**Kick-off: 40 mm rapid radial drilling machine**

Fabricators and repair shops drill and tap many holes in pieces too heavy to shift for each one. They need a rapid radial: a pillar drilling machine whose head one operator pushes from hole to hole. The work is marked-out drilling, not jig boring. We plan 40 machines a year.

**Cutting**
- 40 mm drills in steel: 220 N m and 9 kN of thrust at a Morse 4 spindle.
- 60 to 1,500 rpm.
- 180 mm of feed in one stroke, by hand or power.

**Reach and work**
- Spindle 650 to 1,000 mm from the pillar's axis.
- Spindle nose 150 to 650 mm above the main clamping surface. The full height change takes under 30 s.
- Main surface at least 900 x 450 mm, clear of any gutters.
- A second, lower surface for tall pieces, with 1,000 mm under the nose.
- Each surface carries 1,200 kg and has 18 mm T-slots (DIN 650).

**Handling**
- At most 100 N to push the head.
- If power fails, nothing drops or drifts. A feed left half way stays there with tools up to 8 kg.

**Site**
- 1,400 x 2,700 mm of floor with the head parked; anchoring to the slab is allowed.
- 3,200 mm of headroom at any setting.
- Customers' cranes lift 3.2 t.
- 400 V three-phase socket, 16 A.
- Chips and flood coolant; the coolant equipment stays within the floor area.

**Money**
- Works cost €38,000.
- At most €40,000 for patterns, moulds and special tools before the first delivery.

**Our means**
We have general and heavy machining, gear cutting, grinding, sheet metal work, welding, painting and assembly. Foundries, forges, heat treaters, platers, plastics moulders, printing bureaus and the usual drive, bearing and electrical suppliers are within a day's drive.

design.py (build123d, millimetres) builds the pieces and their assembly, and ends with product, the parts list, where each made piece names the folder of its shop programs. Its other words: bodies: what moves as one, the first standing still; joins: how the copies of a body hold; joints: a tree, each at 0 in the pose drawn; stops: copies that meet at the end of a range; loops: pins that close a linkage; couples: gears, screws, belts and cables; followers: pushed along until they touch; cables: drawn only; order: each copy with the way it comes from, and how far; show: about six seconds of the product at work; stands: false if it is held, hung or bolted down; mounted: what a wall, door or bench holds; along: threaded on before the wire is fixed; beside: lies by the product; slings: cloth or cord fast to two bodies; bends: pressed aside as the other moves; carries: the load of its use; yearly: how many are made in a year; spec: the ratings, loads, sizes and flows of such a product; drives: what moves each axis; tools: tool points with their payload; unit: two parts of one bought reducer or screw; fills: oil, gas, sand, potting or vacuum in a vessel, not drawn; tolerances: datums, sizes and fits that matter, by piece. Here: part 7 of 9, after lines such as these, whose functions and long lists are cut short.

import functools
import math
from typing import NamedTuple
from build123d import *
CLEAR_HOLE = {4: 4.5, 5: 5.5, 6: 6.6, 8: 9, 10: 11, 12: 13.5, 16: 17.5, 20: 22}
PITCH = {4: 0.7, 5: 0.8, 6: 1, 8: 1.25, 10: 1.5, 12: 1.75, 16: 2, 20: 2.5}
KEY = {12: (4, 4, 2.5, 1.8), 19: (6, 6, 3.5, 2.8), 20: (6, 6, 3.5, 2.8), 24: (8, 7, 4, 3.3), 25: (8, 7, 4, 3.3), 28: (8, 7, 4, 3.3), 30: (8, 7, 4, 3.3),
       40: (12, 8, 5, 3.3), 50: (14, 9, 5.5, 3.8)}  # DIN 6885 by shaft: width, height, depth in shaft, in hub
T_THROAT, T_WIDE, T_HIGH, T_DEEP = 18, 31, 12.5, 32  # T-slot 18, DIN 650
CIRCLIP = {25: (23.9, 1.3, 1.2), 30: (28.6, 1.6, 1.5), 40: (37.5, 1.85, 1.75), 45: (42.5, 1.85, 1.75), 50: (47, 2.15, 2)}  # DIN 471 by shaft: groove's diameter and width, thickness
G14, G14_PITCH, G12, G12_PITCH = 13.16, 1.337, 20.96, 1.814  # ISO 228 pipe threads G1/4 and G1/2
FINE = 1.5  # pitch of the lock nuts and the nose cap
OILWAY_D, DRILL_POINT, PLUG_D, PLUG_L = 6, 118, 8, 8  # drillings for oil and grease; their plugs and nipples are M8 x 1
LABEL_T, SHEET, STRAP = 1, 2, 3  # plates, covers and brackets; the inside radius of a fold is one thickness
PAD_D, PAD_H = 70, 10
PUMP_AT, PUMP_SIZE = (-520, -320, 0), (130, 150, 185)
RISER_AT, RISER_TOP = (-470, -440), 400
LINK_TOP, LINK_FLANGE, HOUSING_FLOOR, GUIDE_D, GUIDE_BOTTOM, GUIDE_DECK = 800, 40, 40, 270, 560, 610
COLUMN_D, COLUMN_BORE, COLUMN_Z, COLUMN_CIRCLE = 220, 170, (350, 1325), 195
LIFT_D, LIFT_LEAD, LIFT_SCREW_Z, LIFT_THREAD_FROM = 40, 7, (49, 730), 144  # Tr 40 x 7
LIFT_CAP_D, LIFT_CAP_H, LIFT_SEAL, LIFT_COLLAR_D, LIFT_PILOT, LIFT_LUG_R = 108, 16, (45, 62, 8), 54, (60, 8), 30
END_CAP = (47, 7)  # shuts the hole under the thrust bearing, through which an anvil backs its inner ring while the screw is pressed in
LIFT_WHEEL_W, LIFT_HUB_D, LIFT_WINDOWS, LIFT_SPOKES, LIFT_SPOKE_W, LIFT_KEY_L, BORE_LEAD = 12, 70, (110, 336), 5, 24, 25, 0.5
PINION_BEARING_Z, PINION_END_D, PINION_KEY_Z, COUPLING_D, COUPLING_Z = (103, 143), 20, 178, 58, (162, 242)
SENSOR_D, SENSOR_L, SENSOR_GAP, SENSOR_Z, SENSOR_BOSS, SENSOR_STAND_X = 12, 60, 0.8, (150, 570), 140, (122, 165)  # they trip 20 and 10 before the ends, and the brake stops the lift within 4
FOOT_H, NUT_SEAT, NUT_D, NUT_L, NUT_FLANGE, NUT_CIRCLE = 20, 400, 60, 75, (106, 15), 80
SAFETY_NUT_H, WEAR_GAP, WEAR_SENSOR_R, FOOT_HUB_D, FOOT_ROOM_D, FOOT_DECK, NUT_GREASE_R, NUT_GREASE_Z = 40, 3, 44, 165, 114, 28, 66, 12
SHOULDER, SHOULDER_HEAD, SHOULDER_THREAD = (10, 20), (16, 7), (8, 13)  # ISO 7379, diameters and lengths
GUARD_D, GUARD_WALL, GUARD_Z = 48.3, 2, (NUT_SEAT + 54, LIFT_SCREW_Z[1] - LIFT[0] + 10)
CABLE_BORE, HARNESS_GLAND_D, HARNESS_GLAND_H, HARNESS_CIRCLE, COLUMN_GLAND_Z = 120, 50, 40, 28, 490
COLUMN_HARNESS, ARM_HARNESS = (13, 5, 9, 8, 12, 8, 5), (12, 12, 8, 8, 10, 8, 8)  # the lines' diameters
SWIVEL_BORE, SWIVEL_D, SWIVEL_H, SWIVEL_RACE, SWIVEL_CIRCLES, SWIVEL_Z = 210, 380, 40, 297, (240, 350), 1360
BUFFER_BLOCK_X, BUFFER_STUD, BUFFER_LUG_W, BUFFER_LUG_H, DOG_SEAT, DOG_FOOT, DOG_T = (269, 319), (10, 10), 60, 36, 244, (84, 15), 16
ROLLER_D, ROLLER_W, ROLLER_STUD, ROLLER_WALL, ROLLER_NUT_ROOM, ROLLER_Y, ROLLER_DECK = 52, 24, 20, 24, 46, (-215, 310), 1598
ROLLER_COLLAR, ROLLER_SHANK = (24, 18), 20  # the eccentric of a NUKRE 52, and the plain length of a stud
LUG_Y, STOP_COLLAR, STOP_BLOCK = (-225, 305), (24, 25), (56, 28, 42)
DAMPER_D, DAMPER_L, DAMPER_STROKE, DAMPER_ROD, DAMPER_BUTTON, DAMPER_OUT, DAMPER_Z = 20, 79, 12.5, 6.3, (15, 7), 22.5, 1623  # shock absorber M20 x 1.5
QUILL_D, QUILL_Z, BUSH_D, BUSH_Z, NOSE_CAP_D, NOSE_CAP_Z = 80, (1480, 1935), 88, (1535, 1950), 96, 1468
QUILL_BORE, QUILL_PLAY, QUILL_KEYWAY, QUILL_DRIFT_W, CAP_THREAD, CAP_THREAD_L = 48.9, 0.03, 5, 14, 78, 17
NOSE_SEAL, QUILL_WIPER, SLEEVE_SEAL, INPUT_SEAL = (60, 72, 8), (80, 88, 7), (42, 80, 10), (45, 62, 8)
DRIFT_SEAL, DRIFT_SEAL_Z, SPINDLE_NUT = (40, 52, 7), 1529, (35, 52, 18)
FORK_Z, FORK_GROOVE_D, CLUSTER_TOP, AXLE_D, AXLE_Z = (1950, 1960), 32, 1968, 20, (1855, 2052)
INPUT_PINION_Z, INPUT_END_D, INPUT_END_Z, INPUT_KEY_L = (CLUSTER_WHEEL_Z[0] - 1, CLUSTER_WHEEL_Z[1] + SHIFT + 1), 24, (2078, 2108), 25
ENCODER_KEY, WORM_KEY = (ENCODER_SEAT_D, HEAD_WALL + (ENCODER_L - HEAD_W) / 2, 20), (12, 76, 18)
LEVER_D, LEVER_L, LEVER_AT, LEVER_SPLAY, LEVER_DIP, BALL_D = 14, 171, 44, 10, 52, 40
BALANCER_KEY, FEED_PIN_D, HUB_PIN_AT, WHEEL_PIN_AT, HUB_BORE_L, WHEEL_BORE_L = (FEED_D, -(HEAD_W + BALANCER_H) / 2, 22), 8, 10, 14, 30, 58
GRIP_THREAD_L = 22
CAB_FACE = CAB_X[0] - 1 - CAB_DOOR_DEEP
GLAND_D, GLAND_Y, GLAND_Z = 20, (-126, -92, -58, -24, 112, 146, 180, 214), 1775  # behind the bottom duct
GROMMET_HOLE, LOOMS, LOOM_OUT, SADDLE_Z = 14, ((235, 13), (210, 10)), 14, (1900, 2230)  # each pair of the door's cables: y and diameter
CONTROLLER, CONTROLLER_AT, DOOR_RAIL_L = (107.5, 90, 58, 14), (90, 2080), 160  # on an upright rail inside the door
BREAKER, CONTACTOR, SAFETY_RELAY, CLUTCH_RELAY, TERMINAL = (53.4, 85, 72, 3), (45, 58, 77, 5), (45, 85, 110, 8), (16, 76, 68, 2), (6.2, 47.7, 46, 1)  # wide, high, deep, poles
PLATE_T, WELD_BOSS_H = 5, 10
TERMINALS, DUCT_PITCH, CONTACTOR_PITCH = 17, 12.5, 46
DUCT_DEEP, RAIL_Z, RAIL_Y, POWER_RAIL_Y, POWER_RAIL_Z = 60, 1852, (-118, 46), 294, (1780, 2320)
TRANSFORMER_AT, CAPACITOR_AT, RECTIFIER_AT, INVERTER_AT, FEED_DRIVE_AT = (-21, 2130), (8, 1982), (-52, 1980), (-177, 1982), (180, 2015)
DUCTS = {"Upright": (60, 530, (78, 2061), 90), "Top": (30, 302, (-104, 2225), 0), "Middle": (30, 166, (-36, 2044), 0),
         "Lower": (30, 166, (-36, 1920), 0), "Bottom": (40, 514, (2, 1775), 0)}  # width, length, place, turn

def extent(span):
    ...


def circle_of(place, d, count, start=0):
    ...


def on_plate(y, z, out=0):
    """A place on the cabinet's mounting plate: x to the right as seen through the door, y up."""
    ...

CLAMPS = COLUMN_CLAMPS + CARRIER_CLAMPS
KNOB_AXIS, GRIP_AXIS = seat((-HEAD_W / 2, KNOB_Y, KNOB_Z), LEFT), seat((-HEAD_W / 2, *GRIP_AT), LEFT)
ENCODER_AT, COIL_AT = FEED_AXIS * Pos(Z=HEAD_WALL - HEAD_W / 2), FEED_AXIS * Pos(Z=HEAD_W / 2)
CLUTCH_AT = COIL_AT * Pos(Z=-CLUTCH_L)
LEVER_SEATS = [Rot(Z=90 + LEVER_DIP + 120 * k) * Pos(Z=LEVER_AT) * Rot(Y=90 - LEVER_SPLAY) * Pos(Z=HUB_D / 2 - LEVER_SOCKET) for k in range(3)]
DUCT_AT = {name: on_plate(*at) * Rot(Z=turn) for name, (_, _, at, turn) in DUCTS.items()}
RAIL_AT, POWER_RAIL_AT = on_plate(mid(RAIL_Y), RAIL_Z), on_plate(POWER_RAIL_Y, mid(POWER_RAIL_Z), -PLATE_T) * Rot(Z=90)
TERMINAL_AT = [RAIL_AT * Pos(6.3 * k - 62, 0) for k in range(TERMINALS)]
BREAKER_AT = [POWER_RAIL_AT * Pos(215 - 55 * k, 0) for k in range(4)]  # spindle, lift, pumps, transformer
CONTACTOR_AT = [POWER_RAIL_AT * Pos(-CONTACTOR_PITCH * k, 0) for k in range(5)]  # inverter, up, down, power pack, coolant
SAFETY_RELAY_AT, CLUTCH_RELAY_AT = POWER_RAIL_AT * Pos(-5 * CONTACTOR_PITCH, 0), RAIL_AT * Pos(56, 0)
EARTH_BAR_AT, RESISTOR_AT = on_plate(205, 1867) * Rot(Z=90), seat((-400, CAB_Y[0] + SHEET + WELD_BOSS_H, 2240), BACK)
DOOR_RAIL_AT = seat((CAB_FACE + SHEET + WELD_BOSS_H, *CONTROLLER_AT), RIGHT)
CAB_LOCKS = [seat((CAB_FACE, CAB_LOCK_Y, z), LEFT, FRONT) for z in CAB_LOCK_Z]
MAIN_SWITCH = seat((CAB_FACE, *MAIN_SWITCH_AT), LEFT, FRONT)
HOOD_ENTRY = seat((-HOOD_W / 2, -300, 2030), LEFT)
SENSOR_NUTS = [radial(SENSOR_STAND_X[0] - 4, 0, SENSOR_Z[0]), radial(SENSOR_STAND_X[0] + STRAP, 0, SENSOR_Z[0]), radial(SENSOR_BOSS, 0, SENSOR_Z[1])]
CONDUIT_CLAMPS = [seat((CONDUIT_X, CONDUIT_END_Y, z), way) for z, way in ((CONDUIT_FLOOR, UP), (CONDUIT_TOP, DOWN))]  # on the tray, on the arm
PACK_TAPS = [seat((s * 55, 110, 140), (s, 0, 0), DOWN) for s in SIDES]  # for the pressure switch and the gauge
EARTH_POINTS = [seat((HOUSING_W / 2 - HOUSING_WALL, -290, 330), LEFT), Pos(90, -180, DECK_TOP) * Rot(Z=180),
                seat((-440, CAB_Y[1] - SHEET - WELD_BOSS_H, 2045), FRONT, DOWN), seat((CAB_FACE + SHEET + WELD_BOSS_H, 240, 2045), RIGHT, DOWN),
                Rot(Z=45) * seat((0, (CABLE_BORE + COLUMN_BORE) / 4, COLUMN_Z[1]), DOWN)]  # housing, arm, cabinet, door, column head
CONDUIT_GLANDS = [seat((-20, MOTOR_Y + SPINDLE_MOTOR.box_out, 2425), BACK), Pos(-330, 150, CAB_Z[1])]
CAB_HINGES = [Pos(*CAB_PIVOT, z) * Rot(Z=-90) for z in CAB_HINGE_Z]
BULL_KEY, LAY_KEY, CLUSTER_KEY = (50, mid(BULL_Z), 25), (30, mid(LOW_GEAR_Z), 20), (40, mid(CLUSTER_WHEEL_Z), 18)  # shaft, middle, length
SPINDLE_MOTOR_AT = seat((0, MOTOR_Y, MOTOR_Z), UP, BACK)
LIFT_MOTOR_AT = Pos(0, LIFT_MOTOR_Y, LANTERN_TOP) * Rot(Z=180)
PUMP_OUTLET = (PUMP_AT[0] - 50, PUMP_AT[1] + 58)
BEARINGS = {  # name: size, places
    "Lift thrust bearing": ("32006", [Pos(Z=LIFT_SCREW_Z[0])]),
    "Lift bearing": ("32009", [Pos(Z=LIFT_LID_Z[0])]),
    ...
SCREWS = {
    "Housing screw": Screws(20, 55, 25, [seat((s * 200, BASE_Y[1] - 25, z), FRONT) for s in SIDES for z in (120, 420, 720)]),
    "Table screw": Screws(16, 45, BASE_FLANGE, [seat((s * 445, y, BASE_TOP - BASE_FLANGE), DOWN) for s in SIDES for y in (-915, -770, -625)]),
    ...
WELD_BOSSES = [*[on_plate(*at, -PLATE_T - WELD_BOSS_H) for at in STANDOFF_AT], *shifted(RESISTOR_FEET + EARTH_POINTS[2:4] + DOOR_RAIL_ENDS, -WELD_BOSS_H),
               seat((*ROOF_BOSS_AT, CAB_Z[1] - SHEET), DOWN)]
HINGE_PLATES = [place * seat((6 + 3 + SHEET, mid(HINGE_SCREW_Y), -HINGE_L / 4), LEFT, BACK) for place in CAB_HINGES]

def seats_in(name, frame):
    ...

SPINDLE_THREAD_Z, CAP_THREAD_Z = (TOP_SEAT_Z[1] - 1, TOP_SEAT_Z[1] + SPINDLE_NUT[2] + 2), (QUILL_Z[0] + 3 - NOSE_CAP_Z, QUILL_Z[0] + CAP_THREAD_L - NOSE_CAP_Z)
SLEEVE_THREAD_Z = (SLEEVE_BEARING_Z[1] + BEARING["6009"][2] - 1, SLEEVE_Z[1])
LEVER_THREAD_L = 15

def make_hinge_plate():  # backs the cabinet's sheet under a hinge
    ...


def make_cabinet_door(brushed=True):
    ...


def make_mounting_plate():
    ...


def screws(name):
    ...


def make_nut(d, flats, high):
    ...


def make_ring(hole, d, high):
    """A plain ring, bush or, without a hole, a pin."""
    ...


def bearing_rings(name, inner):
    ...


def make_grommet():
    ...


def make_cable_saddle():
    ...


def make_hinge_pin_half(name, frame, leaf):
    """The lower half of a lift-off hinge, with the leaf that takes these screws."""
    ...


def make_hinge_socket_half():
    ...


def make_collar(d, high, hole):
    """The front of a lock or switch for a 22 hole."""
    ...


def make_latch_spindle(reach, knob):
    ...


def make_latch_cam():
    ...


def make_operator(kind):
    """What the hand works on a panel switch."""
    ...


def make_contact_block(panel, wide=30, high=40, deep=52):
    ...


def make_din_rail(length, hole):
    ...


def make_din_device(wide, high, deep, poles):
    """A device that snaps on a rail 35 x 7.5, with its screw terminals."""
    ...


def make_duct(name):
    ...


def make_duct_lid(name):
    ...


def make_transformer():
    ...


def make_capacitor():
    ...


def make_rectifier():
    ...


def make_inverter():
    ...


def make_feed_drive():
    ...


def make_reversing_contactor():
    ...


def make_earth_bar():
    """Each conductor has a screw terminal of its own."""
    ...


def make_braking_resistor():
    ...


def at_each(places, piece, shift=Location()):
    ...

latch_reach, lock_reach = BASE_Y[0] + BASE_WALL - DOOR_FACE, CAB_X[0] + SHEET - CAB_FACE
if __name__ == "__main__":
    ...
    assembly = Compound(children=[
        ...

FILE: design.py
        Location() * make_cabinet_door(),  # Cabinet door-1
        *at_each(CAB_HINGES, make_hinge_pin_half("Cabinet hinge screw", CAB_HINGES[0], ((6, 9), (0.5, 44)))),  # Cabinet hinge pin
        *at_each(CAB_HINGES, make_hinge_socket_half()),  # Cabinet hinge socket
        *at_each(CAB_LOCKS, make_collar(28, 4, 12)),  # Lock housing
        *at_each(CAB_LOCKS, make_nut(22, 27, 5), Pos(Z=-SHEET - 5)),  # Lock housing nut
        *at_each(CAB_LOCKS, make_latch_spindle(lock_reach, False)),  # Lock insert
        *at_each(CAB_LOCKS, make_latch_cam(), Pos(Z=-lock_reach)),  # Lock cam
        MAIN_SWITCH * make_collar(42, 11, 16),  # Main switch front-1
        MAIN_SWITCH * Rot(Z=90) * make_operator("handle"),  # Main switch handle-1
        MAIN_SWITCH * make_contact_block(SHEET, 48, 48, 65),  # Main switch body-1
        *at_each(WELD_BOSSES, make_ring(6, 25, WELD_BOSS_H)),  # Weld boss
        *at_each(HINGE_PLATES, make_hinge_plate()),  # Hinge plate
        *at_each([Pos(CAB_FACE, 0, z) for z in SADDLE_Z], make_cable_saddle()),  # Cable clamp
        DOOR_RAIL_AT * make_din_rail(DOOR_RAIL_L, CLEAR_HOLE[6]),  # Door rail-1
        DOOR_RAIL_AT * make_din_device(*CONTROLLER),  # Controller-1
        HOOD_ENTRY * make_grommet(),  # Grommet-1
        Location() * make_mounting_plate(),  # Mounting plate-1
        DUCT_AT["Upright"] * make_duct("Upright"),  # Upright duct-1
        DUCT_AT["Upright"] * make_duct_lid("Upright"),  # Upright duct lid-1
        DUCT_AT["Top"] * make_duct("Top"),  # Top duct-1
        DUCT_AT["Top"] * make_duct_lid("Top"),  # Top duct lid-1
        *at_each([DUCT_AT["Middle"], DUCT_AT["Lower"]], make_duct("Middle")),  # Short duct
        *at_each([DUCT_AT["Middle"], DUCT_AT["Lower"]], make_duct_lid("Middle")),  # Short duct lid
        DUCT_AT["Bottom"] * make_duct("Bottom"),  # Bottom duct-1
        DUCT_AT["Bottom"] * make_duct_lid("Bottom"),  # Bottom duct lid-1
        on_plate(*TRANSFORMER_AT) * make_transformer(),  # Control transformer-1
        on_plate(*CAPACITOR_AT) * make_capacitor(),  # Capacitor-1
        on_plate(*RECTIFIER_AT) * make_rectifier(),  # Rectifier-1
        on_plate(*INVERTER_AT) * make_inverter(),  # Inverter-1
        on_plate(*FEED_DRIVE_AT) * make_feed_drive(),  # Feed drive-1
        RAIL_AT * make_din_rail(extent(RAIL_Y), CLEAR_HOLE[4]),  # Terminal rail-1
        *at_each(TERMINAL_AT, make_din_device(*TERMINAL)),  # Terminal
        CLUTCH_RELAY_AT * make_din_device(*CLUTCH_RELAY),  # Clutch relay-1
        POWER_RAIL_AT * make_din_rail(extent(POWER_RAIL_Z), CLEAR_HOLE[6]),  # Power rail-1
        *at_each(BREAKER_AT, make_din_device(*BREAKER)),  # Circuit breaker
        *at_each([CONTACTOR_AT[k] for k in (0, 3, 4)], make_din_device(*CONTACTOR)),  # Contactor
        CONTACTOR_AT[1] * Pos(-CONTACTOR_PITCH / 2, 0) * make_reversing_contactor(),  # Reversing contactor-1
        SAFETY_RELAY_AT * make_din_device(*SAFETY_RELAY),  # Safety relay-1
        EARTH_BAR_AT * make_earth_bar(),  # Earth bar-1
        RESISTOR_AT * make_braking_resistor(),  # Braking resistor-1
        *bearing_rings("Lift thrust bearing", True),  # Lift thrust bearing inner
        *bearing_rings("Lift thrust bearing", False),  # Lift thrust bearing outer
        *bearing_rings("Lift bearing", True),  # Lift bearing inner
        *bearing_rings("Lift bearing", False),  # Lift bearing outer
        *bearing_rings("Pinion bearing", True),  # Pinion bearing inner
        *bearing_rings("Pinion bearing", False),  # Pinion bearing outer
        *bearing_rings("Nose bearing", True),  # Nose bearing inner
        *bearing_rings("Nose bearing", False),  # Nose bearing outer
        *bearing_rings("Top bearing", True),  # Top bearing inner
        *bearing_rings("Top bearing", False),  # Top bearing outer
        *bearing_rings("Sleeve bearing", True),  # Sleeve bearing inner
        *bearing_rings("Sleeve bearing", False),  # Sleeve bearing outer
        *bearing_rings("Lay bearing", True),  # Lay bearing inner
        *bearing_rings("Lay bearing", False),  # Lay bearing outer
        *bearing_rings("Input foot bearing", True),  # Input foot bearing inner
        *bearing_rings("Input foot bearing", False),  # Input foot bearing outer
        *bearing_rings("Input bearing", True),  # Input bearing inner
        *bearing_rings("Input bearing", False),  # Input bearing outer
        *bearing_rings("Feed bearing", True),  # Feed bearing inner
        *bearing_rings("Feed bearing", False),  # Feed bearing outer
        *bearing_rings("Worm bearing", True),  # Worm bearing inner
        *bearing_rings("Worm bearing", False),  # Worm bearing outer
        *screws("Housing screw"),  # Housing screw
        *screws("Table screw"),  # Table screw
        *screws("Low table screw"),  # Low table screw
        *screws("Tray screw"),  # Tray screw
        *screws("Door hinge screw"),  # Door hinge screw
        *screws("Vice screw"),  # Vice screw
        *screws("Hatch screw"),  # Hatch screw
        *screws("Lift case screw"),  # Lift case screw
        *screws("Lift cap screw"),  # Lift cap screw
        *screws("Lantern screw"),  # Lantern screw
        *screws("Sensor stand screw"),  # Sensor stand screw
        *screws("Harness clip screw"),  # Harness clip screw
        *screws("Inlet screw"),  # Inlet screw
        *screws("Earth screw"),  # Earth screw
        *screws("Wiper screw"),  # Wiper screw
        *screws("Conduit clamp screw"),  # Conduit clamp screw
        *screws("Conduit arm screw"),  # Conduit arm screw
        *screws("Lift motor screw"),  # Lift motor screw
        *screws("Lift nut screw"),  # Lift nut screw
        *screws("Column foot screw"),  # Column foot screw
        *screws("Column head screw"),  # Column head screw
        *screws("Guide key screw"),  # Guide key screw
        *screws("Bellows foot screw"),  # Bellows foot screw
        *screws("Bellows top screw"),  # Bellows top screw
        *screws("Apron screw"),  # Apron screw
        *screws("Swivel outer screw"),  # Swivel outer screw
        *screws("Swivel inner screw"),  # Swivel inner screw
        *screws("Stop dog screw"),  # Stop dog screw
        *screws("Buffer block screw"),  # Buffer block screw
        *screws("Column clamp screw"),  # Column clamp screw
        *screws("Carrier clamp screw"),  # Carrier clamp screw
        *screws("Guide bar screw"),  # Guide bar screw
        *screws("Arm stop screw"),  # Arm stop screw
        *screws("Head screw"),  # Head screw
        *screws("Lid screw"),  # Lid screw
        *screws("Tower screw"),  # Tower screw
        *screws("Stool screw"),  # Stool screw
        *screws("Spindle motor screw"),  # Spindle motor screw
        *screws("Cowl screw"),  # Cowl screw
        *screws("Side cover screw"),  # Side cover screw
        *screws("Feed housing screw"),  # Feed housing screw
        *screws("Feed motor screw"),  # Feed motor screw
        *screws("Worm bracket screw"),  # Worm bracket screw
        *screws("Coil screw"),  # Coil screw
        *screws("Guard screw"),  # Guard screw
        *screws("Encoder screw"),  # Encoder screw
        *screws("Oil pump screw"),  # Oil pump screw
        *screws("Head box screw"),  # Head box screw
        *screws("Range stand screw"),  # Range stand screw
        *screws("Clutch screw"),  # Clutch screw
        *screws("Balancer screw"),  # Balancer screw
        *screws("Knob boss screw"),  # Knob boss screw
        *screws("Panel screw"),  # Panel screw
        *screws("Pipe clip screw"),  # Pipe clip screw
        *screws("Solenoid screw"),  # Solenoid screw
        *screws("Junction box screw"),  # Junction box screw
        *at_each(SCREWS["Junction box screw"].seats, make_nut(4, 7, 3.2), Pos(Z=-SCREWS["Junction box screw"].grip - 3.2)),  # Junction box nut
        *screws("Power pack screw"),  # Power pack screw
        *screws("Hood screw"),  # Hood screw
        *screws("Service cover screw"),  # Service cover screw
        *at_each(SCREWS["Service cover screw"].seats, make_nut(6, 11, 5), Pos(Z=-2 * SHEET - 5)),  # Weld nut
        *screws("Bracket screw"),  # Bracket screw
        *screws("Cabinet screw"),  # Cabinet screw
        *screws("Cabinet hinge screw"),  # Cabinet hinge screw
        *screws("Plate screw"),  # Plate screw
        *screws("Power rail screw"),  # Power rail screw
        *screws("Rail screw"),  # Rail screw
        *screws("Duct screw"),  # Duct screw
        *screws("Transformer screw"),  # Transformer screw
        *screws("Capacitor screw"),  # Capacitor screw
        *screws("Rectifier screw"),  # Rectifier screw
        *screws("Inverter screw"),  # Inverter screw
        *screws("Door rail screw"),  # Door rail screw
        *screws("Feed drive screw"),  # Feed drive screw
        *screws("Earth bar screw"),  # Earth bar screw
        *screws("Resistor screw"),  # Resistor screw
    ])


# The product

BLUE, GREY = "#1c8ccc paint", "#cbc9ba paint"
IRON, GEAR_STEEL, STEEL, SHEET_STEEL, PLATE_STEEL = "cast iron GJL-300", "case-hardening steel 16MnCr5", "steel C45", "steel DC01", "mild steel S235"
STAINLESS = "stainless steel 304"
MADE = {  # material, finish
    "Base": ("cast iron", BLUE), "Table": (IRON, "cast iron"), "Low table": (IRON, "cast iron"), "Column housing": (IRON, BLUE),
    "Hatch cover": (SHEET_STEEL, BLUE), "Tool tray": ("galvanised steel DX51D", "zinc steel"), "Coolant tank": (STAINLESS, "stainless steel"),
    "Tank end": (STAINLESS, "stainless steel"), "Tank weir": (STAINLESS, "stainless steel"), "Base door": (SHEET_STEEL, BLUE), "Chart plate": ("aluminium 5052-H32", "#e8e4da paint"),
    "Lift gear case": ("cast iron", BLUE), "Lift case lid": (PLATE_STEEL, BLUE), "Lift wheel": (STEEL, "steel"), "Lift pinion": ("alloy steel 42CrMo4", "steel"),
    "Lift screw": (STEEL, "steel"), "Lift nut": ("bronze CuSn12", "bronze"), "Safety nut": ("bronze CuSn12", "bronze"),
    "Lift bearing cap": (STEEL, "blackened steel"), "Lift lantern": ("cast iron", BLUE), "Screw guard": (PLATE_STEEL, "steel"), "Sensor stand": (SHEET_STEEL, "zinc steel"),
    "Column foot": (IRON, "cast iron"), "Column": (STEEL, "ground steel"), "Column head": ("ductile iron GJS-600", "blackened steel"),
    "Guide key": ("alloy steel 42CrMo4", BLUE), "Chip apron": ("leather", "#57524e rubber"), "Apron band": (SHEET_STEEL, "blackened steel"),
    "Carrier": (IRON, GREY), "Clamp piston": ("bronze CuAl10", "bronze"), "Clamp cover": (STEEL, GREY),
    "Arm": (IRON, GREY), "Guide bar": ("alloy steel 42CrMo4", "blackened steel"), "Arm stop": (PLATE_STEEL, "blackened steel"), "Hood": (SHEET_STEEL, GREY),
    "Hood left side": (SHEET_STEEL, GREY), "Hood right side": (SHEET_STEEL, GREY), "Conduit tray": (SHEET_STEEL, GREY), "Conduit arm": (SHEET_STEEL, GREY),
    "Way wiper": ("felt", "dark grey felt"), "Wiper plate": (SHEET_STEEL, GREY),
    "Head": (IRON, GREY), "Head lid": (IRON, GREY), "Side cover": (PLATE_STEEL, GREY), "Tower cap": (PLATE_STEEL, GREY), "Motor stool": ("cast iron", GREY),
    "Motor cowl": (SHEET_STEEL, GREY), "Cowl top": (SHEET_STEEL, GREY), "Grip": ("free-cutting steel 11SMnPb30", "chrome"),
    "Name plate": ("aluminium 5052-H32", "#c3c6b4 paint"), "Control panel": ("aluminium 5052-H32", "#eceef0 paint"), "Coolant pipe": (PLATE_STEEL, "blackened steel"),
    "Quill bush": (IRON, "cast iron"), "Quill": (STEEL, "ground steel"), "Nose cap": (STEEL, "steel"), "Spindle": ("alloy steel 42CrMo4", "ground steel"),
    "Drive sleeve": ("alloy steel 42CrMo4", "steel"), "Bull gear": (GEAR_STEEL, "steel"), "Lay shaft": (GEAR_STEEL, "steel"), "Lay wheel": (GEAR_STEEL, "steel"),
    "Cluster axle": (GEAR_STEEL, "ground steel"), "Cluster hub": (GEAR_STEEL, "steel"), "Cluster wheel": (GEAR_STEEL, "steel"), "Input shaft": (GEAR_STEEL, "steel"),
    "Shift rod": (STEEL, "steel"), "Shift fork": ("cast iron", "cast iron"), "Shift crank": (STEEL, "steel"), "Knob boss": ("cast iron", "black paint"),
    "Side gasket": ("rubber NBR", "black rubber"), "Inner spacer": (STEEL, "steel"), "Outer spacer": (STEEL, "steel"), "Worm bracket": (STEEL, "steel"), "Worm spacer": (STEEL, "steel"),
    "Worm wheel guard": ("PA12", "black plastic"), "Gear oil pipe": ("copper", "copper"),
    "Range knob": ("aluminium 6061-T6", "aluminium"), "Feed shaft": ("alloy steel 42CrMo4", "steel"), "Worm wheel": ("bronze CuAl10", "bronze"),
    "Feed worm": ("alloy steel 42CrMo4", "steel"), "Feed housing": (IRON, GREY), "Feed hub": (STEEL, "blackened steel"), "Feed lever": (STEEL, "chrome"),
    "Depth wheel": ("aluminium 6061-T6", "black paint"), "Cabinet bracket": (PLATE_STEEL, GREY), "Bracket ledge": (PLATE_STEEL, GREY),
    "Cabinet": (SHEET_STEEL, GREY), "Cabinet floor": (SHEET_STEEL, GREY), "Cabinet roof": (SHEET_STEEL, GREY), "Hinge plate": (PLATE_STEEL, GREY),
    "Cabinet door": (SHEET_STEEL, GREY), "Mounting plate": (PLATE_STEEL, "#d9602c paint"), "Low table stand": ("cast iron", BLUE), "Drain sieve": (STAINLESS, "stainless steel"),
    "Stop dog": (PLATE_STEEL, "blackened steel"), "Friction plug": ("bronze CuSn12", "bronze"), "Buffer block": (PLATE_STEEL, "blackened steel"), "Service cover": (SHEET_STEEL, GREY),
}


def thread(male, d, pitch, zs, *places):
    return [{"male": male, "d": d, "pitch": pitch, "from": list((place * Pos(Z=zs[0])).position), "to": list((place * Pos(Z=zs[1])).position)}
            for place in places or [Location()]]


def threads_for(name, frame):
    joint = SCREWS[name]
    return thread(False, joint.d, PITCH[joint.d], (-joint.grip, -joint.length - 2 * PITCH[joint.d]), *seats_in(name, frame))


def unit(name, material, finish, grams, threads=None):
    return {"bought": name, "material": material, "finish": finish, "grams": grams, **({"threads": threads} if threads else {})}


def steel(name, grams, threads=None, finish="steel"):
    return unit(name, STEEL, finish, grams, threads)


def plastic(name, colour, grams, threads=None):
    return unit(name, "PA6", f"{colour} plastic", grams, threads)

def bearing_entry(size, ring):
    special = {"7008": ("angular contact spindle bearing 7008 AC, 40 x 68 x 15, 25 deg, greased", 60, 130),
               "7202": ("angular contact ball bearing 7202 B, 15 x 35 x 11, 40 deg", 16, 32),
               "32006": ("tapered roller bearing 32006 X, 30 x 55 x 17, static 44 kN", 60, 115),
               "32009": ("tapered roller bearing 32009 X, 45 x 75 x 20, static 80 kN", 120, 220),
               "32907": ("tapered roller bearing 32907 P5, 35 x 55 x 14, greased", 42, 80)}
    return unit(special[size][0], "bearing steel", "ground steel", special[size][1 if ring == "inner" else 2]) if size in special else {"bought": f"BEARING {size}"}


INTO_OIL = ("Side cover screw", "Stool screw", "Lantern screw", "Lift cap screw")


def screw_entry(name):
    """A screw that clamps less than its diameter stretches too little to stay tight by itself; in a hole that opens on oil, the thread lock seals."""
    joint = SCREWS[name]
    lock = ", on a locking washer" if name == "Earth screw" else ", thread lock" if joint.grip < joint.d or name in INTO_OIL else ""
    return {"bought": f"{joint.standard} M{joint.d}x{joint.length}{lock}"}


def key_entry(d, length):
    width, height = KEY[d][:2]
    return steel(f"parallel key DIN 6885 A {width} x {height} x {length}", round(width * height * length * 0.0073))


M22_OUT, M22_NUT, M22_BLOCK = thread(True, 22, 1.5, (0, -15)), thread(False, 22, 1.5, (0, 5)), thread(False, 22, 1.5, (-3, -17))
CAM_STUD = thread(True, 6, 1, (0, 10))
VICE = "machine vice 180 with lead screw and crank"
FLAT_HINGE, CORNER_HINGE = "lift-off hinge 14 x 60, flat leaf", "lift-off hinge 14 x 60, corner leaf"
LATCH, LOCK = "quarter-turn latch with star knob, 22 hole", "quarter-turn cabinet lock, 22 hole"
SWITCHES = "industrial push buttons, selector and emergency stop, 22 mm, 24 V"
MAIN = "main switch, 3 poles, 400 V 25 A, lockable, 22 hole"
SPINDLE_DRIVE = "IEC induction motor 100L B5, 3 kW, 1430 rpm, 230/400 V, with separately driven fan, to 150 Hz"
LIFT_DRIVE = "three-phase brake motor IEC 80 B14, 1.1 kW, 1400 rpm, 400 V, duty S3, with spring-applied brake 8 N m and fast-switching rectifier"
FEED_DRIVE = "servo motor 60, 400 W, 3000 rpm, with encoder and planetary gearbox 12:1, hollow output"
SWIVEL = "bolted crossed roller bearing 210 x 380 x 40, static 281 kN"
DAMPER, BANJO = "industrial shock absorber M20 x 1.5, stroke 12.5, 41 N m", "banjo fitting G1/4 with hollow screw and sealing rings, 250 bar"
TRACK_ROLLER = "stud track roller bearing NUKRE 52, 52 x 24, M20 x 1.5, eccentric collar 24, static 37 kN"
SIDE_ROLLER = "stud track roller bearing NUKR 52, 52 x 24, M20 x 1.5, thread lock, static 37 kN"  # the left guide bar is set against them on its screws
# Quill and chuck weigh 4.3 N m on the pinion, 6.8 with a tool of 10 kg. The balancer gives 5 with the quill up and 6.1 with it down,
# so that at most 1.8 N m are left for the friction plugs, or 2.2 without the chuck; for long work with one tool it is wound to suit.
BALANCER, COCK = "spiral spring balancer, 0.9 N m a turn, wound to between 3 and 7 N m by a self-locking worm", "coolant ball valve G1/4 with jointed nozzle"
CLUTCH = "electromagnetic tooth clutch 320 N m with a stationary coil, armature carrier and return springs, 24 V 28 W, splined bore 6 x 28 x 34"
ENCODER = "absolute multi-turn encoder, hollow shaft 30, 24 V 1 W"
BOUGHT = {
    "Guard insert": {"bought": "INSERT M5x10"},
    "Dowel": {"bought": "ISO2338 12x40"}, "Pinion key": key_entry(PINION_END_D, LIFT_KEY_L), "Suction strainer": plastic("suction strainer 70 for hose 16", "black", 60),
    **{f"{name} circlip": unit(f"circlip DIN 471 {d} x {CIRCLIP[d][2]}", "spring steel", "blackened steel", round(d * d / 290)) | {"flexible": True}
       for name, d in (("Pinion", 25), ("Bull gear", BULL_KEY[0]), ("Lay wheel", 30), ("Cluster", 40), ("Spindle", 40), ("Input", INPUT_SEAL[0]))},
    **{f"{name} seal": unit("shaft seal DIN 3760 A {} x {} x {}".format(*size), "rubber NBR", "black rubber", grams)
       for name, size, grams in (("Lift shaft", LIFT_SEAL, 21), ("Nose", NOSE_SEAL, 19), ("Drift", DRIFT_SEAL, 12), ("Sleeve", SLEEVE_SEAL, 55), ("Input", INPUT_SEAL, 21))},
    "Lift case end cap": unit("rubber-covered sealing end cap VK {} x {}".format(*END_CAP), "rubber NBR", "black rubber", 18),
    "Quill wiper": unit("oiled felt wiper ring 80 x 88 x 7", "felt", "dark grey felt", 3), "Rod seal": {"bought": "ORING 35x3"}, "Head dowel": {"bought": "ISO2338 8x28"}, "Case dowel": {"bought": "ISO2338 8x28"},
    "Grommet": unit("cable grommet 10 x 14 x 2", "rubber NBR", "black rubber", 1), "Cable clamp": plastic("twin cable clamp with adhesive base, 13 and 10", "black", 14),
    "Breather plug": plastic("filler plug with breather, G1/2", "black", 12, thread(True, G12, G12_PITCH, (0, -10))),
    "Gear oil pump": unit("submersible gear oil pump 1 L/min, 24 V 15 W, with strainer and compression outlet 6", "aluminium", "aluminium", 420),
    "Motor coupling": steel("jaw coupling size 24, 60 N m, bores 24 and 28 with keyways and set screws", 900),
    "Depth encoder case": unit(ENCODER, "aluminium", "black paint", 260, threads_for("Encoder screw", ENCODER_AT)), "Depth encoder hub": steel(ENCODER, 180),
    "Oil plug": steel("screw plug DIN 908 G1/4, with seal", 16, thread(True, G14, G14_PITCH, (0, -12)), "zinc steel"),
    "Oil sight glass": unit("oil sight glass G1/2", "brass", "brass", 30, thread(True, G12, G12_PITCH, (0, -10))),
    "Oilway plug": steel("taper screw plug DIN 906 M8 x 1", 2, thread(True, PLUG_D, 1, (0, -PLUG_L)), "blackened steel"),
    "Sensor plug": steel("taper screw plug G1/2", 30, thread(True, G12, G12_PITCH, (0, -14)), "blackened steel"),
    "Grease nipple": steel("grease nipple DIN 71412 A M8 x 1", 4, thread(True, PLUG_D, 1, (0, -5.5)), "zinc steel"),
    "Safety coupling": steel("friction safety coupling with elastic spider, set to 8 N m, bores 20 and 19 with keyways", 750),
    "Limit sensor": unit("inductive proximity sensor M12 x 1, 24 V, 2 mm, with opening and closing output", "brass", "nickel", 45, thread(True, SENSOR_D, 1, (0, SENSOR_L - 10))),
    "Sensor nut": unit("thin nut M12 x 1", "brass", "nickel", 4, thread(False, SENSOR_D, 1, (0, 4))),
    "Supply inlet": plastic("mains inlet CEE 400 V 16 A, 3P+N+PE, IP44", "#b01820", 130),
    "Harness clip": steel("saddle clip 42 with two feet", 45, finish="zinc steel"), "Earth lug": unit("ring terminal M6, 6 mm2", "copper", "tin", 3),
    "Earth lock washer": unit("ribbed lock washer 6.4 x 10 x 0.7", "spring steel", "zinc steel", 0.3),
    **{name: unit(f"cable gland M50 with an insert for seven lines, {min(lines)} to {max(lines)}", "brass", "nickel", 260, thread(True, HARNESS_GLAND_D, 1.5, (0, -12)))
       for name, lines in (("Harness gland", COLUMN_HARNESS), ("Arm gland", ARM_HARNESS))},
    "Cable gland": plastic("cable gland M20", "grey", 10, thread(True, GLAND_D, 1.5, (0, -9))), "Cable gland nut": plastic("gland lock nut M20", "grey", 2, thread(False, GLAND_D, 1.5, (0, 6))),
    "Cabinet fan": plastic("filter fan 230 V 19 W, 55 m3/h, blowing out", "#cbc9ba", 1000), "Air filter": plastic("inlet filter with louvred vent, 124 cut-out", "#cbc9ba", 176),
    "Door seal": unit("sponge rubber door seal 12 x 25, self-adhesive, squeezed to 18", "foam", "black rubber", 110),
    "Conduit clamp": plastic("conduit clamp NW 48 with strain relief rib, two inserts M6", "black", 45, threads_for("Conduit clamp screw", CONDUIT_CLAMPS[0])[:2]),
    "Arm grommet": unit("cable entry grommet 56, for two lines", "rubber NBR", "black rubber", 50), "Plate grommet": unit("cable grommet 16 x 26", "rubber NBR", "black rubber", 3),
    "Housing grommet": unit("cable entry grommet 36, for two lines", "rubber NBR", "black rubber", 22),
    "Pressure switch": steel("pressure switch G1/4, closes at 60 bar, 24 V", 95, thread(True, G14, G14_PITCH, (0, -10)), "zinc steel"),
    "Pressure gauge": unit("pressure gauge 40, 0 to 160 bar, G1/4 at the back", STAINLESS, "stainless steel", 110, thread(True, G14, G14_PITCH, (0, -10))),
    "Levelling foot": steel("levelling foot 70, M20, to grout in", 310, thread(True, 20, 2.5, (PAD_H - 2, HOUSING_FLOOR - 1))),
    "Conduit gland": plastic("conduit gland M32", "grey", 22, thread(True, 32, 1.5, (0, -9))), "Gland nut": plastic("gland lock nut M32", "grey", 4, thread(False, 32, 1.5, (0, 6))),
    "Elbow": steel("elbow fitting G1/4", 55, thread(True, G14, G14_PITCH, (0, -10)), "blackened steel"),
    "Drain hose tail": unit("hose tail G1/2 x 19", "brass", "brass", 70, thread(True, G12, G12_PITCH, (0, -14))),
    "Door hinge pin": unit(FLAT_HINGE, PLATE_STEEL, BLUE, 50), "Door hinge socket": unit(FLAT_HINGE, PLATE_STEEL, BLUE, 30),
    "Cabinet hinge pin": unit(CORNER_HINGE, PLATE_STEEL, GREY, 65), "Cabinet hinge socket": unit(CORNER_HINGE, PLATE_STEEL, GREY, 30),
    "Latch housing": unit(LATCH, "zinc", "black paint", 40, M22_OUT), "Latch nut": steel(LATCH, 8, M22_NUT),
    "Latch knob": plastic(LATCH, "black", 70, thread(False, 6, 1, (-33, -21))), "Latch cam": steel(LATCH, 35, CAM_STUD),
    "Lock housing": unit(LOCK, "zinc", "chrome", 40, M22_OUT), "Lock housing nut": steel(LOCK, 8, M22_NUT),
    "Lock insert": unit(LOCK, "zinc", "black paint", 25, thread(False, 6, 1, (-22, -10))), "Lock cam": steel(LOCK, 35, CAM_STUD),
    "Drip bin": unit("stacking bin 400 x 200 x 290", "PP", "#14209a plastic", 1100),
    "Coolant pump": unit("self-priming coolant pump 25 L/min, 90 W, 400 V, with thermal cut-out", "cast iron", "#2a2723 paint", 7500,
                         thread(False, G12, G12_PITCH, (50, 36), Pos(RISER_AT[0] - PUMP_AT[0], RISER_AT[1] - PUMP_AT[1]))
                         + thread(False, G12, G12_PITCH, (PUMP_SIZE[2], PUMP_SIZE[2] - 14), Pos(PUMP_OUTLET[0] - PUMP_AT[0], PUMP_OUTLET[1] - PUMP_AT[1]))),
    "Suction pipe": steel("pipe nipple G1/2 x 346", 420, thread(True, G12, G12_PITCH, (0, 14), Location(), Pos(Z=RISER_TOP - 68)), "zinc steel"),
    "Delivery pipe": steel("pipe nipple G1/2 x 120", 150, thread(True, G12, G12_PITCH, (0, 14)), "zinc steel"),
    "Suction elbow": plastic("hose elbow G1/2 x 16", "black", 35, thread(False, G12, G12_PITCH, (-32, -18))),
    "Vice body": unit(VICE, "ductile iron", "#5d584c paint", 33000), "Vice jaw": unit(VICE, "ductile iron", "#6d695e paint", 13000),
    "Vice spindle": steel(VICE, 1700, finish="blackened steel"), "Vice crank": steel(VICE, 550, finish="blackened steel"),
    "T-nut": steel("T-nut DIN 508 M16 x 18", 70, thread(False, 16, 2, (T_HIGH - T_DEEP + 10, T_HIGH - T_DEEP - 10)), "blackened steel"),
    "Clamping stud": steel("stud DIN 6379 M16 x 80", 110, thread(True, 16, 2, (0, 80)), "blackened steel"),
    "Lift motor case": unit(LIFT_DRIVE, "aluminium", "grey paint", 11000, threads_for("Lift motor screw", LIFT_MOTOR_AT)), "Lift motor shaft": steel(LIFT_DRIVE, 3300),
    "Spindle motor case": unit(SPINDLE_DRIVE, "aluminium", GREY, 16500, threads_for("Cowl screw", SPINDLE_MOTOR_AT)
                               + thread(False, 32, 1.5, (0, -10), SPINDLE_MOTOR_AT.inverse() * CONDUIT_GLANDS[0])),
    "Spindle motor shaft": steel(SPINDLE_DRIVE, 8000),
    "Feed motor case": unit(FEED_DRIVE, "aluminium", "black paint", 2300), "Feed motor shaft": steel(FEED_DRIVE, 450),
    "Lift wheel key": key_entry(30, LIFT_KEY_L), "Input key": key_entry(INPUT_END_D, INPUT_KEY_L),
    **{f"{name} key": key_entry(d, length) for name, (d, _, length) in (("Bull gear", BULL_KEY), ("Lay wheel", LAY_KEY), ("Cluster", CLUSTER_KEY),
                                                                      ("Balancer", BALANCER_KEY), ("Encoder", ENCODER_KEY), ("Worm", WORM_KEY))},
    "Swing buffer": unit("rubber buffer 50 x 30, stud M10 x 10", "rubber NR", "black rubber", 105, thread(True, BUFFER_STUD[0], PITCH[BUFFER_STUD[0]], (0, -BUFFER_STUD[1]))),
    "Shoulder screw": steel("shoulder screw ISO 7379 10 x 20, M8, thread lock", 26, thread(True, SHOULDER_THREAD[0], PITCH[SHOULDER_THREAD[0]], (0, -SHOULDER_THREAD[1])), "blackened steel"),
    "Wear sensor": unit("inductive sensor M12 x 1, flush, range 4 (1.8 on bronze), normally closed, 24 V", "brass", "nickel", 30, thread(True, SENSOR_D, 1, (0, SENSOR_L - 10))),
    "Banjo": steel(BANJO, 55, finish="zinc steel"), "Banjo screw": steel(BANJO, 45, thread(True, G14, G14_PITCH, (0, -10)), "zinc steel"),
    "Crank pin": {"bought": "ISO2338 8x28"},
    "Knob pin": steel("spring pin ISO 8752 5 x 40", 4), "Wheel pin": steel("spring pin ISO 8752 8 x 55", 13), "Hub pin": steel("spring pin ISO 8752 8 x 75", 18),
    "Column wiper": unit("wiper ring 220 x 240 x 10", "rubber NBR", "black rubber", 90),
    "Column bellows": {**unit("round bellows way cover 300 x 360, 14 folds, 60 to 610 long, flanged", "rubber coated fabric", "black rubber", 2300), "flexible": True},
    "Swivel bearing outer": unit(SWIVEL, "bearing steel", "ground steel", 11895),
    "Carrier grommet": unit("split cable entry grommet 80, for nine lines", "rubber NBR", "black rubber", 95),
    "Swivel bearing inner": unit(SWIVEL, "bearing steel", "ground steel", 9405, thread(False, 12, 1.75, (SWIVEL_H, 0), *circle_of(Location(), SWIVEL_CIRCLES[0], 16))),
    "Stem seal": {"bought": "ORING 31x3"}, "Piston seal": {"bought": "ORING 77x3"},
    "Clamp spring": unit("disc spring stack, 4 x DIN 2093 80 x 41 x 4, free 24.8, fitted 20, 18 kN", "spring steel", "blackened steel", 465),
    "Roller stud": unit(TRACK_ROLLER, "bearing steel", "steel", 240, thread(True, ROLLER_STUD, FINE, (-ROLLER_SHANK, -41))), "Roller": unit(TRACK_ROLLER, "bearing steel", "ground steel", 220),
    "Side roller stud": unit(SIDE_ROLLER, "bearing steel", "steel", 220, thread(True, ROLLER_STUD, FINE, (-ROLLER_SHANK, -41))), "Side roller": unit(SIDE_ROLLER, "bearing steel", "ground steel", 220),
    "Roller nut": {"bought": "ISO4035 M20x1.5"}, "Fork nut": {"bought": "ISO4032 M10"}, "Junction box nut": {"bought": "ISO4032 M4"},
    "Shock absorber body": steel(DAMPER, 133, thread(True, DAMPER_D, FINE, (-3, 8 - DAMPER_L)), "blackened steel"), "Shock absorber rod": unit(DAMPER, "hardened steel", "chrome", 16),
    "Stop collar": steel("stop collar M20 x 1.5 for a shock absorber, 25 long", 38, thread(False, DAMPER_D, FINE, (0, STOP_COLLAR[1])), "blackened steel"),
    "Hydraulic power pack": unit("hydraulic power pack 0.37 kW, 400 V, 80 bar, 2 L/min, 4 L, with relief valve and two solenoid valves 24 V", "aluminium", "dark grey paint", 16000,
                                 thread(False, G14, G14_PITCH, (0, -13), *PACK_TAPS)),
    "Junction box": plastic("junction box 90 x 90 x 36 with field bus inputs and outputs, 24 V, IP65", "#cbc9ba", 120), "Coolant solenoid valve": plastic("direct-acting solenoid valve G1/4, 24 V 8 W", "black", 350),
    "Work lamp": unit("recessed LED machine lamp 24 V 6 W, M60", "aluminium", "aluminium", 160, thread(True, 60, 1.5, (0, 14))),
    "Switch bezel": unit(SWITCHES, "zinc", "#3a3c3e plastic", 25, M22_OUT), "Contact block": plastic(SWITCHES, "dark grey", 35, M22_BLOCK),
    "White button": plastic(SWITCHES, "white", 5), "Green button": plastic(SWITCHES, "#17734a", 5), "Red button": plastic(SWITCHES, "#a01820", 5),
    "Black button": plastic(SWITCHES, "black", 5), "Selector handle": plastic(SWITCHES, "black", 8), "Emergency stop button": plastic(SWITCHES, "#b01820", 20),
    "Depth display": plastic("depth and speed display with preset, 24 V 3 W", "#66706e", 130),
    "Pipe clip": plastic("pipe clip 13.5", "black", 5), "Lever knob": plastic("ball knob DIN 319 40, M10", "black", 42, thread(False, 10, 1.5, (0, 18))),
    "Coolant cock": unit(COCK, "brass", "chrome", 330, thread(False, G14, G14_PITCH, (10, 0))), "Cock handle": plastic(COCK, "#b8303c", 18),
    "Quill key": steel("dog point set screw ISO 4028 M16 x 30, thread lock", 32, thread(True, 16, 2, (0, -21.7))),
    "Pad screw": steel("set screw ISO 4026 M8 x 10, thread lock", 3, thread(True, 8, PITCH[8], (0, -10)), "blackened steel"),
    "Spindle lock nut": steel("precision lock nut M35 x 1.5, 52 x 18, with face holes and axial locking screws", 155, thread(False, SPINDLE_NUT[0], FINE, (0, SPINDLE_NUT[2]))),
    "Friction spring": unit("compression spring 1.8 x 7.8, free length 34, fitted 23.5, 23.7 N/mm", "spring steel", "steel", 6),
    "Sleeve lock nut": steel("precision lock nut KM9, M45 x 1.5", 120, thread(False, 45, 1.5, (0, 10))),
    "Drill chuck": steel("keyless drill chuck 1 to 13, B16, on a Morse 4 arbor", 1500),
    "Cluster bearing": unit("drawn cup needle roller bearing HK 2020, 20 x 26 x 20", "bearing steel", "steel", 24),
    "Detent plunger": steel("ball spring plunger M8 with head, 30 N", 28, thread(True, 8, 1.25, (1.5, 24)), "blackened steel"),
    "Armature carrier": steel(CLUTCH, 400, threads_for("Clutch screw", CLUTCH_AT)), "Clutch armature": steel(CLUTCH, 190), "Feed clutch": steel(CLUTCH, 370),
    "Clutch coil": steel(CLUTCH, 750, threads_for("Coil screw", COIL_AT)),
    "Balancer case": steel(BALANCER, 1100, finish="black paint"), "Balancer hub": steel(BALANCER, 150),
    "Main switch front": plastic(MAIN, "#e0b814", 25, M22_OUT), "Main switch handle": plastic(MAIN, "#b01820", 8), "Main switch body": plastic(MAIN, "dark grey", 140, M22_BLOCK),
    "Weld boss": unit("tapped weld boss M6, 25 x 10", PLATE_STEEL, "#d9602c paint", 36, thread(False, 6, 1, (WELD_BOSS_H, 0))),
    "Weld nut": unit("hexagon weld nut DIN 929 M6", PLATE_STEEL, GREY, 3, thread(False, 6, 1, (0, 5))),
    **{f"{name} duct{part}": unit(f"slotted wiring duct {DUCTS[size][0]} x {DUCT_DEEP}, {DUCTS[size][1]} long, with lid", "PVC", "#a4a6a8 plastic", DUCTS[size][1] // share)
       for name, size in (("Upright", "Upright"), ("Top", "Top"), ("Short", "Middle"), ("Bottom", "Bottom")) for part, share in (("", 3), (" lid", 9))},
    "Control transformer": steel("control transformer 400 V / 19 V, 250 VA, with secondary fuse 12.5 A", 4200, finish="black paint"),
    "Capacitor": unit("electrolytic capacitor 10000 uF 40 V, with clamp", "aluminium", "black plastic", 150), "Rectifier": plastic("bridge rectifier 200 V 25 A", "black", 25),
    "Inverter": plastic("frequency inverter 4 kW, 400 V, 9.5 A, with its own heat sink and fan, brake chopper and safe torque off", "#c4c8c8", 3200),
    "Feed drive": unit("servo drive 400 W, 230 V, with field bus and safe torque off", "aluminium", "#dfe0e4 paint", 900),
    "Terminal rail": steel("DIN rail 35 x 7.5, 164 long", 55, finish="zinc steel"), "Power rail": steel("DIN rail 35 x 7.5, 540 long", 180, finish="zinc steel"),
    "Terminal": plastic("DIN rail terminal 4 mm2", "#9a9a92", 9), "Clutch relay": plastic("relay 24 V 6 A on a DIN rail socket", "#8c2a26", 60),
    "Circuit breaker": plastic("DIN rail circuit breaker, 3 poles, 400 V", "light grey", 330), "Contactor": plastic("DIN rail contactor 9 A, coil 24 V, with mirror contact", "grey", 230),
    "Reversing contactor": plastic("DIN rail reversing contactor pair 9 A, coils 24 V, mechanically and electrically interlocked, with mirror contacts", "grey", 490),
    "Earth bar": unit("earth terminal bar, 8 ways of 6 mm2", "brass", "brass", 105),
    "Braking resistor": unit("braking resistor 100 ohm 100 W in an aluminium case, with thermal cut-out", "aluminium", "aluminium", 280),
    "Safety relay": plastic("DIN rail safety relay 24 V, two channels, with instant and delayed contacts, feedback loop and reset", "#e0b814", 330),
    "Door rail": steel("DIN rail 35 x 7.5, 160 long", 54, finish="zinc steel"),
    "Controller": plastic("logic controller 24 V 5 W, six modules wide, with field bus and analogue output", "light grey", 280),
}
PIECES = {
    **{name: {"folder": name.lower().replace(" ", "_"), "material": material, "finish": finish} for name, (material, finish) in MADE.items()},
    **BOUGHT,
    **{f"{name} {ring}": bearing_entry(size, ring) for name, (size, _) in BEARINGS.items() for ring in ("inner", "outer")},
    **{name: screw_entry(name) for name in SCREWS},
}
for piece in ("Cabinet", "Cabinet floor", "Cabinet roof"):
    PIECES[piece]["inside"] = "#d9602c paint"
for piece, planned in {
    "Lift screw": thread(True, LIFT_D, LIFT_LEAD, (LIFT_THREAD_FROM, LIFT_SCREW_Z[1])),
    "Lift nut": thread(False, LIFT_D, LIFT_LEAD, (-NUT_FLANGE[1], GUARD_Z[0] - NUT_SEAT)),
    "Safety nut": thread(False, LIFT_D, LIFT_LEAD, (-SAFETY_NUT_H, 0)),
    "Spindle": thread(True, SPINDLE_NUT[0], FINE, SPINDLE_THREAD_Z),
    "Drive sleeve": thread(True, 45, FINE, SLEEVE_THREAD_Z),
    "Quill": thread(True, CAP_THREAD, FINE, (QUILL_Z[0] + 0.5, QUILL_Z[0] + CAP_THREAD_L)),
    "Nose cap": thread(False, CAP_THREAD, FINE, CAP_THREAD_Z),
    "Feed hub": thread(False, 12, 1.75, (0, -LEVER_THREAD_L), *LEVER_SEATS),
    "Feed lever": thread(True, 12, 1.75, (0, -15)) + thread(True, 10, 1.5, (LEVER_L, LEVER_L + 15)),
    "Column housing": thread(False, SENSOR_D, 1, (0, COLUMN_D / 2 - SENSOR_BOSS), SENSOR_NUTS[2]),
    "Shift rod": thread(True, 10, PITCH[10], (FORK_Z[1], FORK_Z[1] + 13)),
    "Grip": thread(True, 16, 2, (0, -GRIP_THREAD_L)),
    "Head": thread(False, 16, 2, (0, -GRIP_THREAD_L), GRIP_AXIS),
}.items():
    PIECES[piece]["threads"] = planned


def each(name, *numbers):
    """Copies of a piece: those numbered, or all of a screw or bearing, or the only one."""
    bearing = BEARINGS.get(name.rpartition(" ")[0])
    count = len(SCREWS[name].seats) if name in SCREWS else len(bearing[1]) if bearing else 1
    return [f"{name}-{k}" for k in numbers or range(1, count + 1)]


def first(count, *names):
    return [f"{name}-{k + 1}" for name in names for k in range(count)]


def all_of(*names):
    return [copy for name in names for copy in each(name)]


def way_of(place):
    return [round(v, 6) for v in Plane(place).z_dir]


def put(copies, way, travel):
    return {"put": each(copies) if isinstance(copies, str) else copies, "from": list(way), "travel": travel}


def screw_in(name, *numbers):
    """A step for each direction from which these screws go in."""
    ways, joint = {}, SCREWS[name]
    for copy in each(name, *numbers):
        ways.setdefault(tuple(way_of(joint.seats[int(copy.rpartition("-")[2]) - 1])), []).append(copy)
    return [put(copies, way, joint.length + 2) for way, copies in ways.items()]


def bring(copy, *moves):
    return {"put": [copy], "path": [list(move) for move in moves]}


def screw_in_by(name, onward, back=2):
    """Screws that are brought to their holes one by one; onward gives the rest of the way out from a screw's place."""
    joint = SCREWS[name]
    return [bring(copy, Plane(place).z_dir * (joint.length + back), *onward(place)) for copy, place in zip(each(name), joint.seats)]


def spring_on(name, *numbers):
    return {"put": each(name, *numbers), "in_place": "opened"}


def sideways(place):
    return [Plane(place).x_dir * 40]


def bearing_in(name, way, travel, number=1):
    return put([f"{name} inner-{number}", f"{name} outer-{number}"], way, travel)


def group(name, start, steps, *way_in):
    """Built aside, then put in from a way over a travel, or by several moves."""
    last = bring(f"@{name}", *way_in) if isinstance(way_in[1], tuple) else put([f"@{name}"], *way_in)
    return [{"group": name, "steps": [{"put": [start]}, *steps]}, last]


def clamp_in(number, screws_in):
    way = way_of(CLAMPS[number - 1])
    seals = [spring_on(name, number) for name in ("Stem seal", "Piston seal")]
    return [*group(f"piston {number}", f"Clamp piston-{number}", seals, way, 75), put(each("Clamp spring", number), way, 30), put(each("Clamp cover", number), way, 20), *screws_in]


def clamp_copies(*numbers):
    return [copy for name in ("Clamp piston", "Stem seal", "Piston seal", "Clamp spring", "Clamp cover") for copy in each(name, *numbers)]


def earthing(*numbers):
    return [copy for name in ("Earth lug", "Earth lock washer", "Earth screw") for copy in each(name, *numbers)]


def earth_in(number, *onward):
    return [bring(copy, Plane(EARTH_POINTS[number - 1]).z_dir * 15, *onward) for copy in earthing(number)]


def fit(name, places, start=1, travel=15):
    """A step for each of these copies, along the z of its place."""
    return [put([f"{name}-{start + k}"], way_of(place), travel) for k, place in enumerate(places)]


def hinge(name, on, moves, at, axis, **more):
    return {"name": name, "type": "hinge", "on": on, "moves": moves, "at": list(at), "axis": list(axis), **more}


def slide(name, on, moves, at, axis, span, **more):
    return {"name": name, "type": "slide", "on": on, "moves": moves, "at": list(at), "axis": list(axis), "range": list(span), **more}


DUCT_COPIES = ["Upright duct-1", "Top duct-1", "Short duct-1", "Short duct-2", "Bottom duct-1"]
LID_COPIES = [copy.replace("-", " lid-") for copy in DUCT_COPIES]
CABINET_BOSSES, DOOR_BOSSES, ROOF_BOSS = first(9, "Weld boss"), each("Weld boss", 10, 11, 12), "Weld boss-13"
POWER_DEVICES = first(4, "Circuit breaker") + first(3, "Contactor") + all_of("Reversing contactor", "Safety relay")
RAIL_DEVICES = first(TERMINALS, "Terminal") + ["Clutch relay-1"]
OPERATORS = first(3, "White button") + first(4, "Green button") + first(2, "Black button") + all_of("Red button", "Selector handle")

BODIES = {
    "frame": ["Base-1"],
    "column": [*earthing(5), *all_of("Column", "Column foot", "Column head", "Lift nut", "Chip apron", "Apron band", "Swivel bearing outer", "Lift nut screw",
                       "Column foot screw", "Column head screw", "Bellows top screw", "Apron screw", "Swivel outer screw", "Screw guard", "Stop dog", "Stop dog screw", "Wear sensor"),
               *first(2, "Shoulder screw"), "Sensor nut-6", "Harness gland-1", "Oilway plug-2", *each("Grease nipple", 2, 3)],
    "carrier": [*all_of("Carrier", "Swivel bearing inner", "Swivel inner screw", "Carrier clamp screw", "Cabinet", "Cabinet floor", "Cabinet roof", "Mounting plate", "Control transformer",
                        "Capacitor", "Rectifier", "Inverter", "Feed drive", "Terminal rail", "Power rail", "Bracket screw", "Cabinet screw", "Plate screw", "Power rail screw",
                        "Rail screw", "Duct screw", "Transformer screw", "Capacitor screw", "Rectifier screw", "Inverter screw", "Feed drive screw",
                        "Cabinet fan", "Air filter", "Conduit tray", "Wiper screw", "Carrier grommet", "Buffer block", "Buffer block screw",
                        "Earth bar", "Earth bar screw", "Braking resistor", "Resistor screw"),
                "Conduit clamp-1", *each("Conduit clamp screw", 1, 2), *first(8, "Cable gland", "Cable gland nut", "Plate grommet"),
                *first(4, "Way wiper", "Wiper plate"), *each("Oilway plug", 3, 4, 5, 6, 7), *earthing(3),
                *first(2, "Swing buffer", "Shock absorber body", "Stop collar"), "Conduit gland-2", "Gland nut-1", *first(3, "Elbow"), *clamp_copies(3, 4, 5, 6),
                *first(8, "Roller stud", "Roller", "Roller nut"), *first(4, "Side roller stud", "Side roller"),
                *CABINET_BOSSES, ROOF_BOSS, *each("Cabinet hinge screw"),
                *first(2, "Cabinet bracket", "Bracket ledge", "Cabinet hinge pin", "Hinge plate"), *DUCT_COPIES, *LID_COPIES, *POWER_DEVICES, *RAIL_DEVICES],
    "arm": [*all_of("Arm", "Hydraulic power pack", "Hood", "Junction box", "Coolant solenoid valve", "Head", "Head lid", "Side cover", "Tower cap", "Motor stool",
                    "Spindle motor case", "Motor cowl", "Cowl top", "Grip", "Work lamp", "Name plate", "Control panel", "Depth display", "Coolant pipe", "Coolant cock",
                    "Quill bush", "Quill key", "Cluster axle", "Knob boss", "Detent plunger", "Balancer case", "Feed housing", "Feed motor case", "Sleeve bearing outer",
                    "Lay bearing outer", "Input foot bearing outer", "Input bearing outer", "Feed bearing outer", "Worm bearing outer", "Guide bar screw", "Arm stop screw",
                    "Head screw", "Lid screw", "Tower screw", "Stool screw", "Spindle motor screw", "Cowl screw", "Side cover screw", "Feed housing screw", "Feed motor screw",
                    "Balancer screw", "Knob boss screw", "Panel screw", "Pipe clip screw", "Solenoid screw", "Junction box screw", "Power pack screw", "Hood screw",
                    "Hood left side", "Hood right side", "Conduit arm", "Conduit arm screw", "Arm grommet", "Side gasket", "Gear oil pump", "Gear oil pipe", "Oil pump screw",
                    "Breather plug", "Quill wiper", "Sleeve seal", "Input seal", "Outer spacer", "Clutch coil", "Coil screw", "Depth encoder case", "Encoder screw",
                    "Grommet", "Worm bracket", "Worm bracket screw", "Worm spacer", "Head box screw", "Range stand screw",
                    "Worm wheel guard", "Guard screw", "Pressure switch", "Pressure gauge"), *first(2, "Guard insert", "Junction box nut", "Pad screw"),
            "Conduit clamp-2", *each("Conduit clamp screw", 3, 4),
            "Arm gland-1", *earthing(2), "Junction box-2", "Oilway plug-8", "Oil plug-3", "Oil sight glass-2", "Sensor stand-2", "Limit sensor-3", *each("Sensor nut", 4, 5),
            *each("Grease nipple", 4, 5, 6), *first(6, "Head dowel", "Weld nut"), "Dowel-7", *all_of("Service cover", "Service cover screw"),
            *first(2, "Guide bar", "Arm stop", "Pipe clip"), *first(12, "Switch bezel", "Contact block"), *OPERATORS, *each("Elbow", 4, 5), "Conduit gland-1"],
    "quill": all_of("Quill", "Nose cap", "Nose seal", "Drift seal", "Nose bearing outer", "Top bearing outer"),
    "spindle": all_of("Spindle", "Spindle circlip", "Spindle lock nut", "Drill chuck", "Nose bearing inner", "Top bearing inner"),
    "drive sleeve": all_of("Drive sleeve", "Bull gear", "Bull gear key", "Bull gear circlip", "Inner spacer", "Sleeve lock nut", "Sleeve bearing inner"),
    "lay shaft": all_of("Lay shaft", "Lay wheel", "Lay wheel key", "Lay wheel circlip", "Lay bearing inner"),
    "shifter": all_of("Shift rod", "Rod seal", "Shift fork", "Fork nut"),
    "cluster": [*all_of("Cluster hub", "Cluster wheel", "Cluster key", "Cluster circlip"), *first(2, "Cluster bearing")],
    "input shaft": all_of("Input shaft", "Input circlip", "Input key", "Motor coupling", "Input foot bearing inner", "Input bearing inner"),
    "spindle motor": ["Spindle motor shaft-1"],
    "range knob": all_of("Shift crank", "Crank pin", "Range knob", "Knob pin"),
    "feed shaft": [*all_of("Feed shaft", "Feed clutch", "Balancer key", "Balancer hub", "Depth wheel", "Wheel pin", "Feed hub",
                           "Hub pin", "Feed bearing inner", "Depth encoder hub", "Encoder key"), *first(3, "Feed lever", "Lever knob", "Friction plug", "Friction spring")],
    "worm wheel": all_of("Worm wheel", "Armature carrier", "Clutch screw"),
    "armature": ["Clutch armature-1"],
    "safety nut": ["Safety nut-1"],
    "front damper": ["Shock absorber rod-1"],
    "rear damper": ["Shock absorber rod-2"],
    "feed worm": all_of("Feed worm", "Worm key", "Feed motor shaft", "Worm bearing inner"),
    "lift screw": all_of("Lift screw", "Lift wheel", "Lift wheel key", "Lift bearing inner", "Lift thrust bearing inner"),
    "lift motor": all_of("Lift motor shaft", "Safety coupling", "Lift pinion", "Pinion key", "Pinion circlip", "Pinion bearing inner"),
    "base door": [*all_of("Base door", "Chart plate", "Latch housing", "Latch nut"), *first(2, "Door hinge socket")],
    "latch": all_of("Latch knob", "Latch cam"),
    "cabinet door": [*all_of("Cabinet door", "Door seal", "Main switch front", "Main switch body", "Door rail", "Door rail screw", "Controller"), *DOOR_BOSSES, *earthing(4), *first(2, "Cable clamp"),
                     *first(2, "Cabinet hinge socket", "Lock housing", "Lock housing nut")],
    "lower lock": ["Lock insert-1", "Lock cam-1"],
    "upper lock": ["Lock insert-2", "Lock cam-2"],
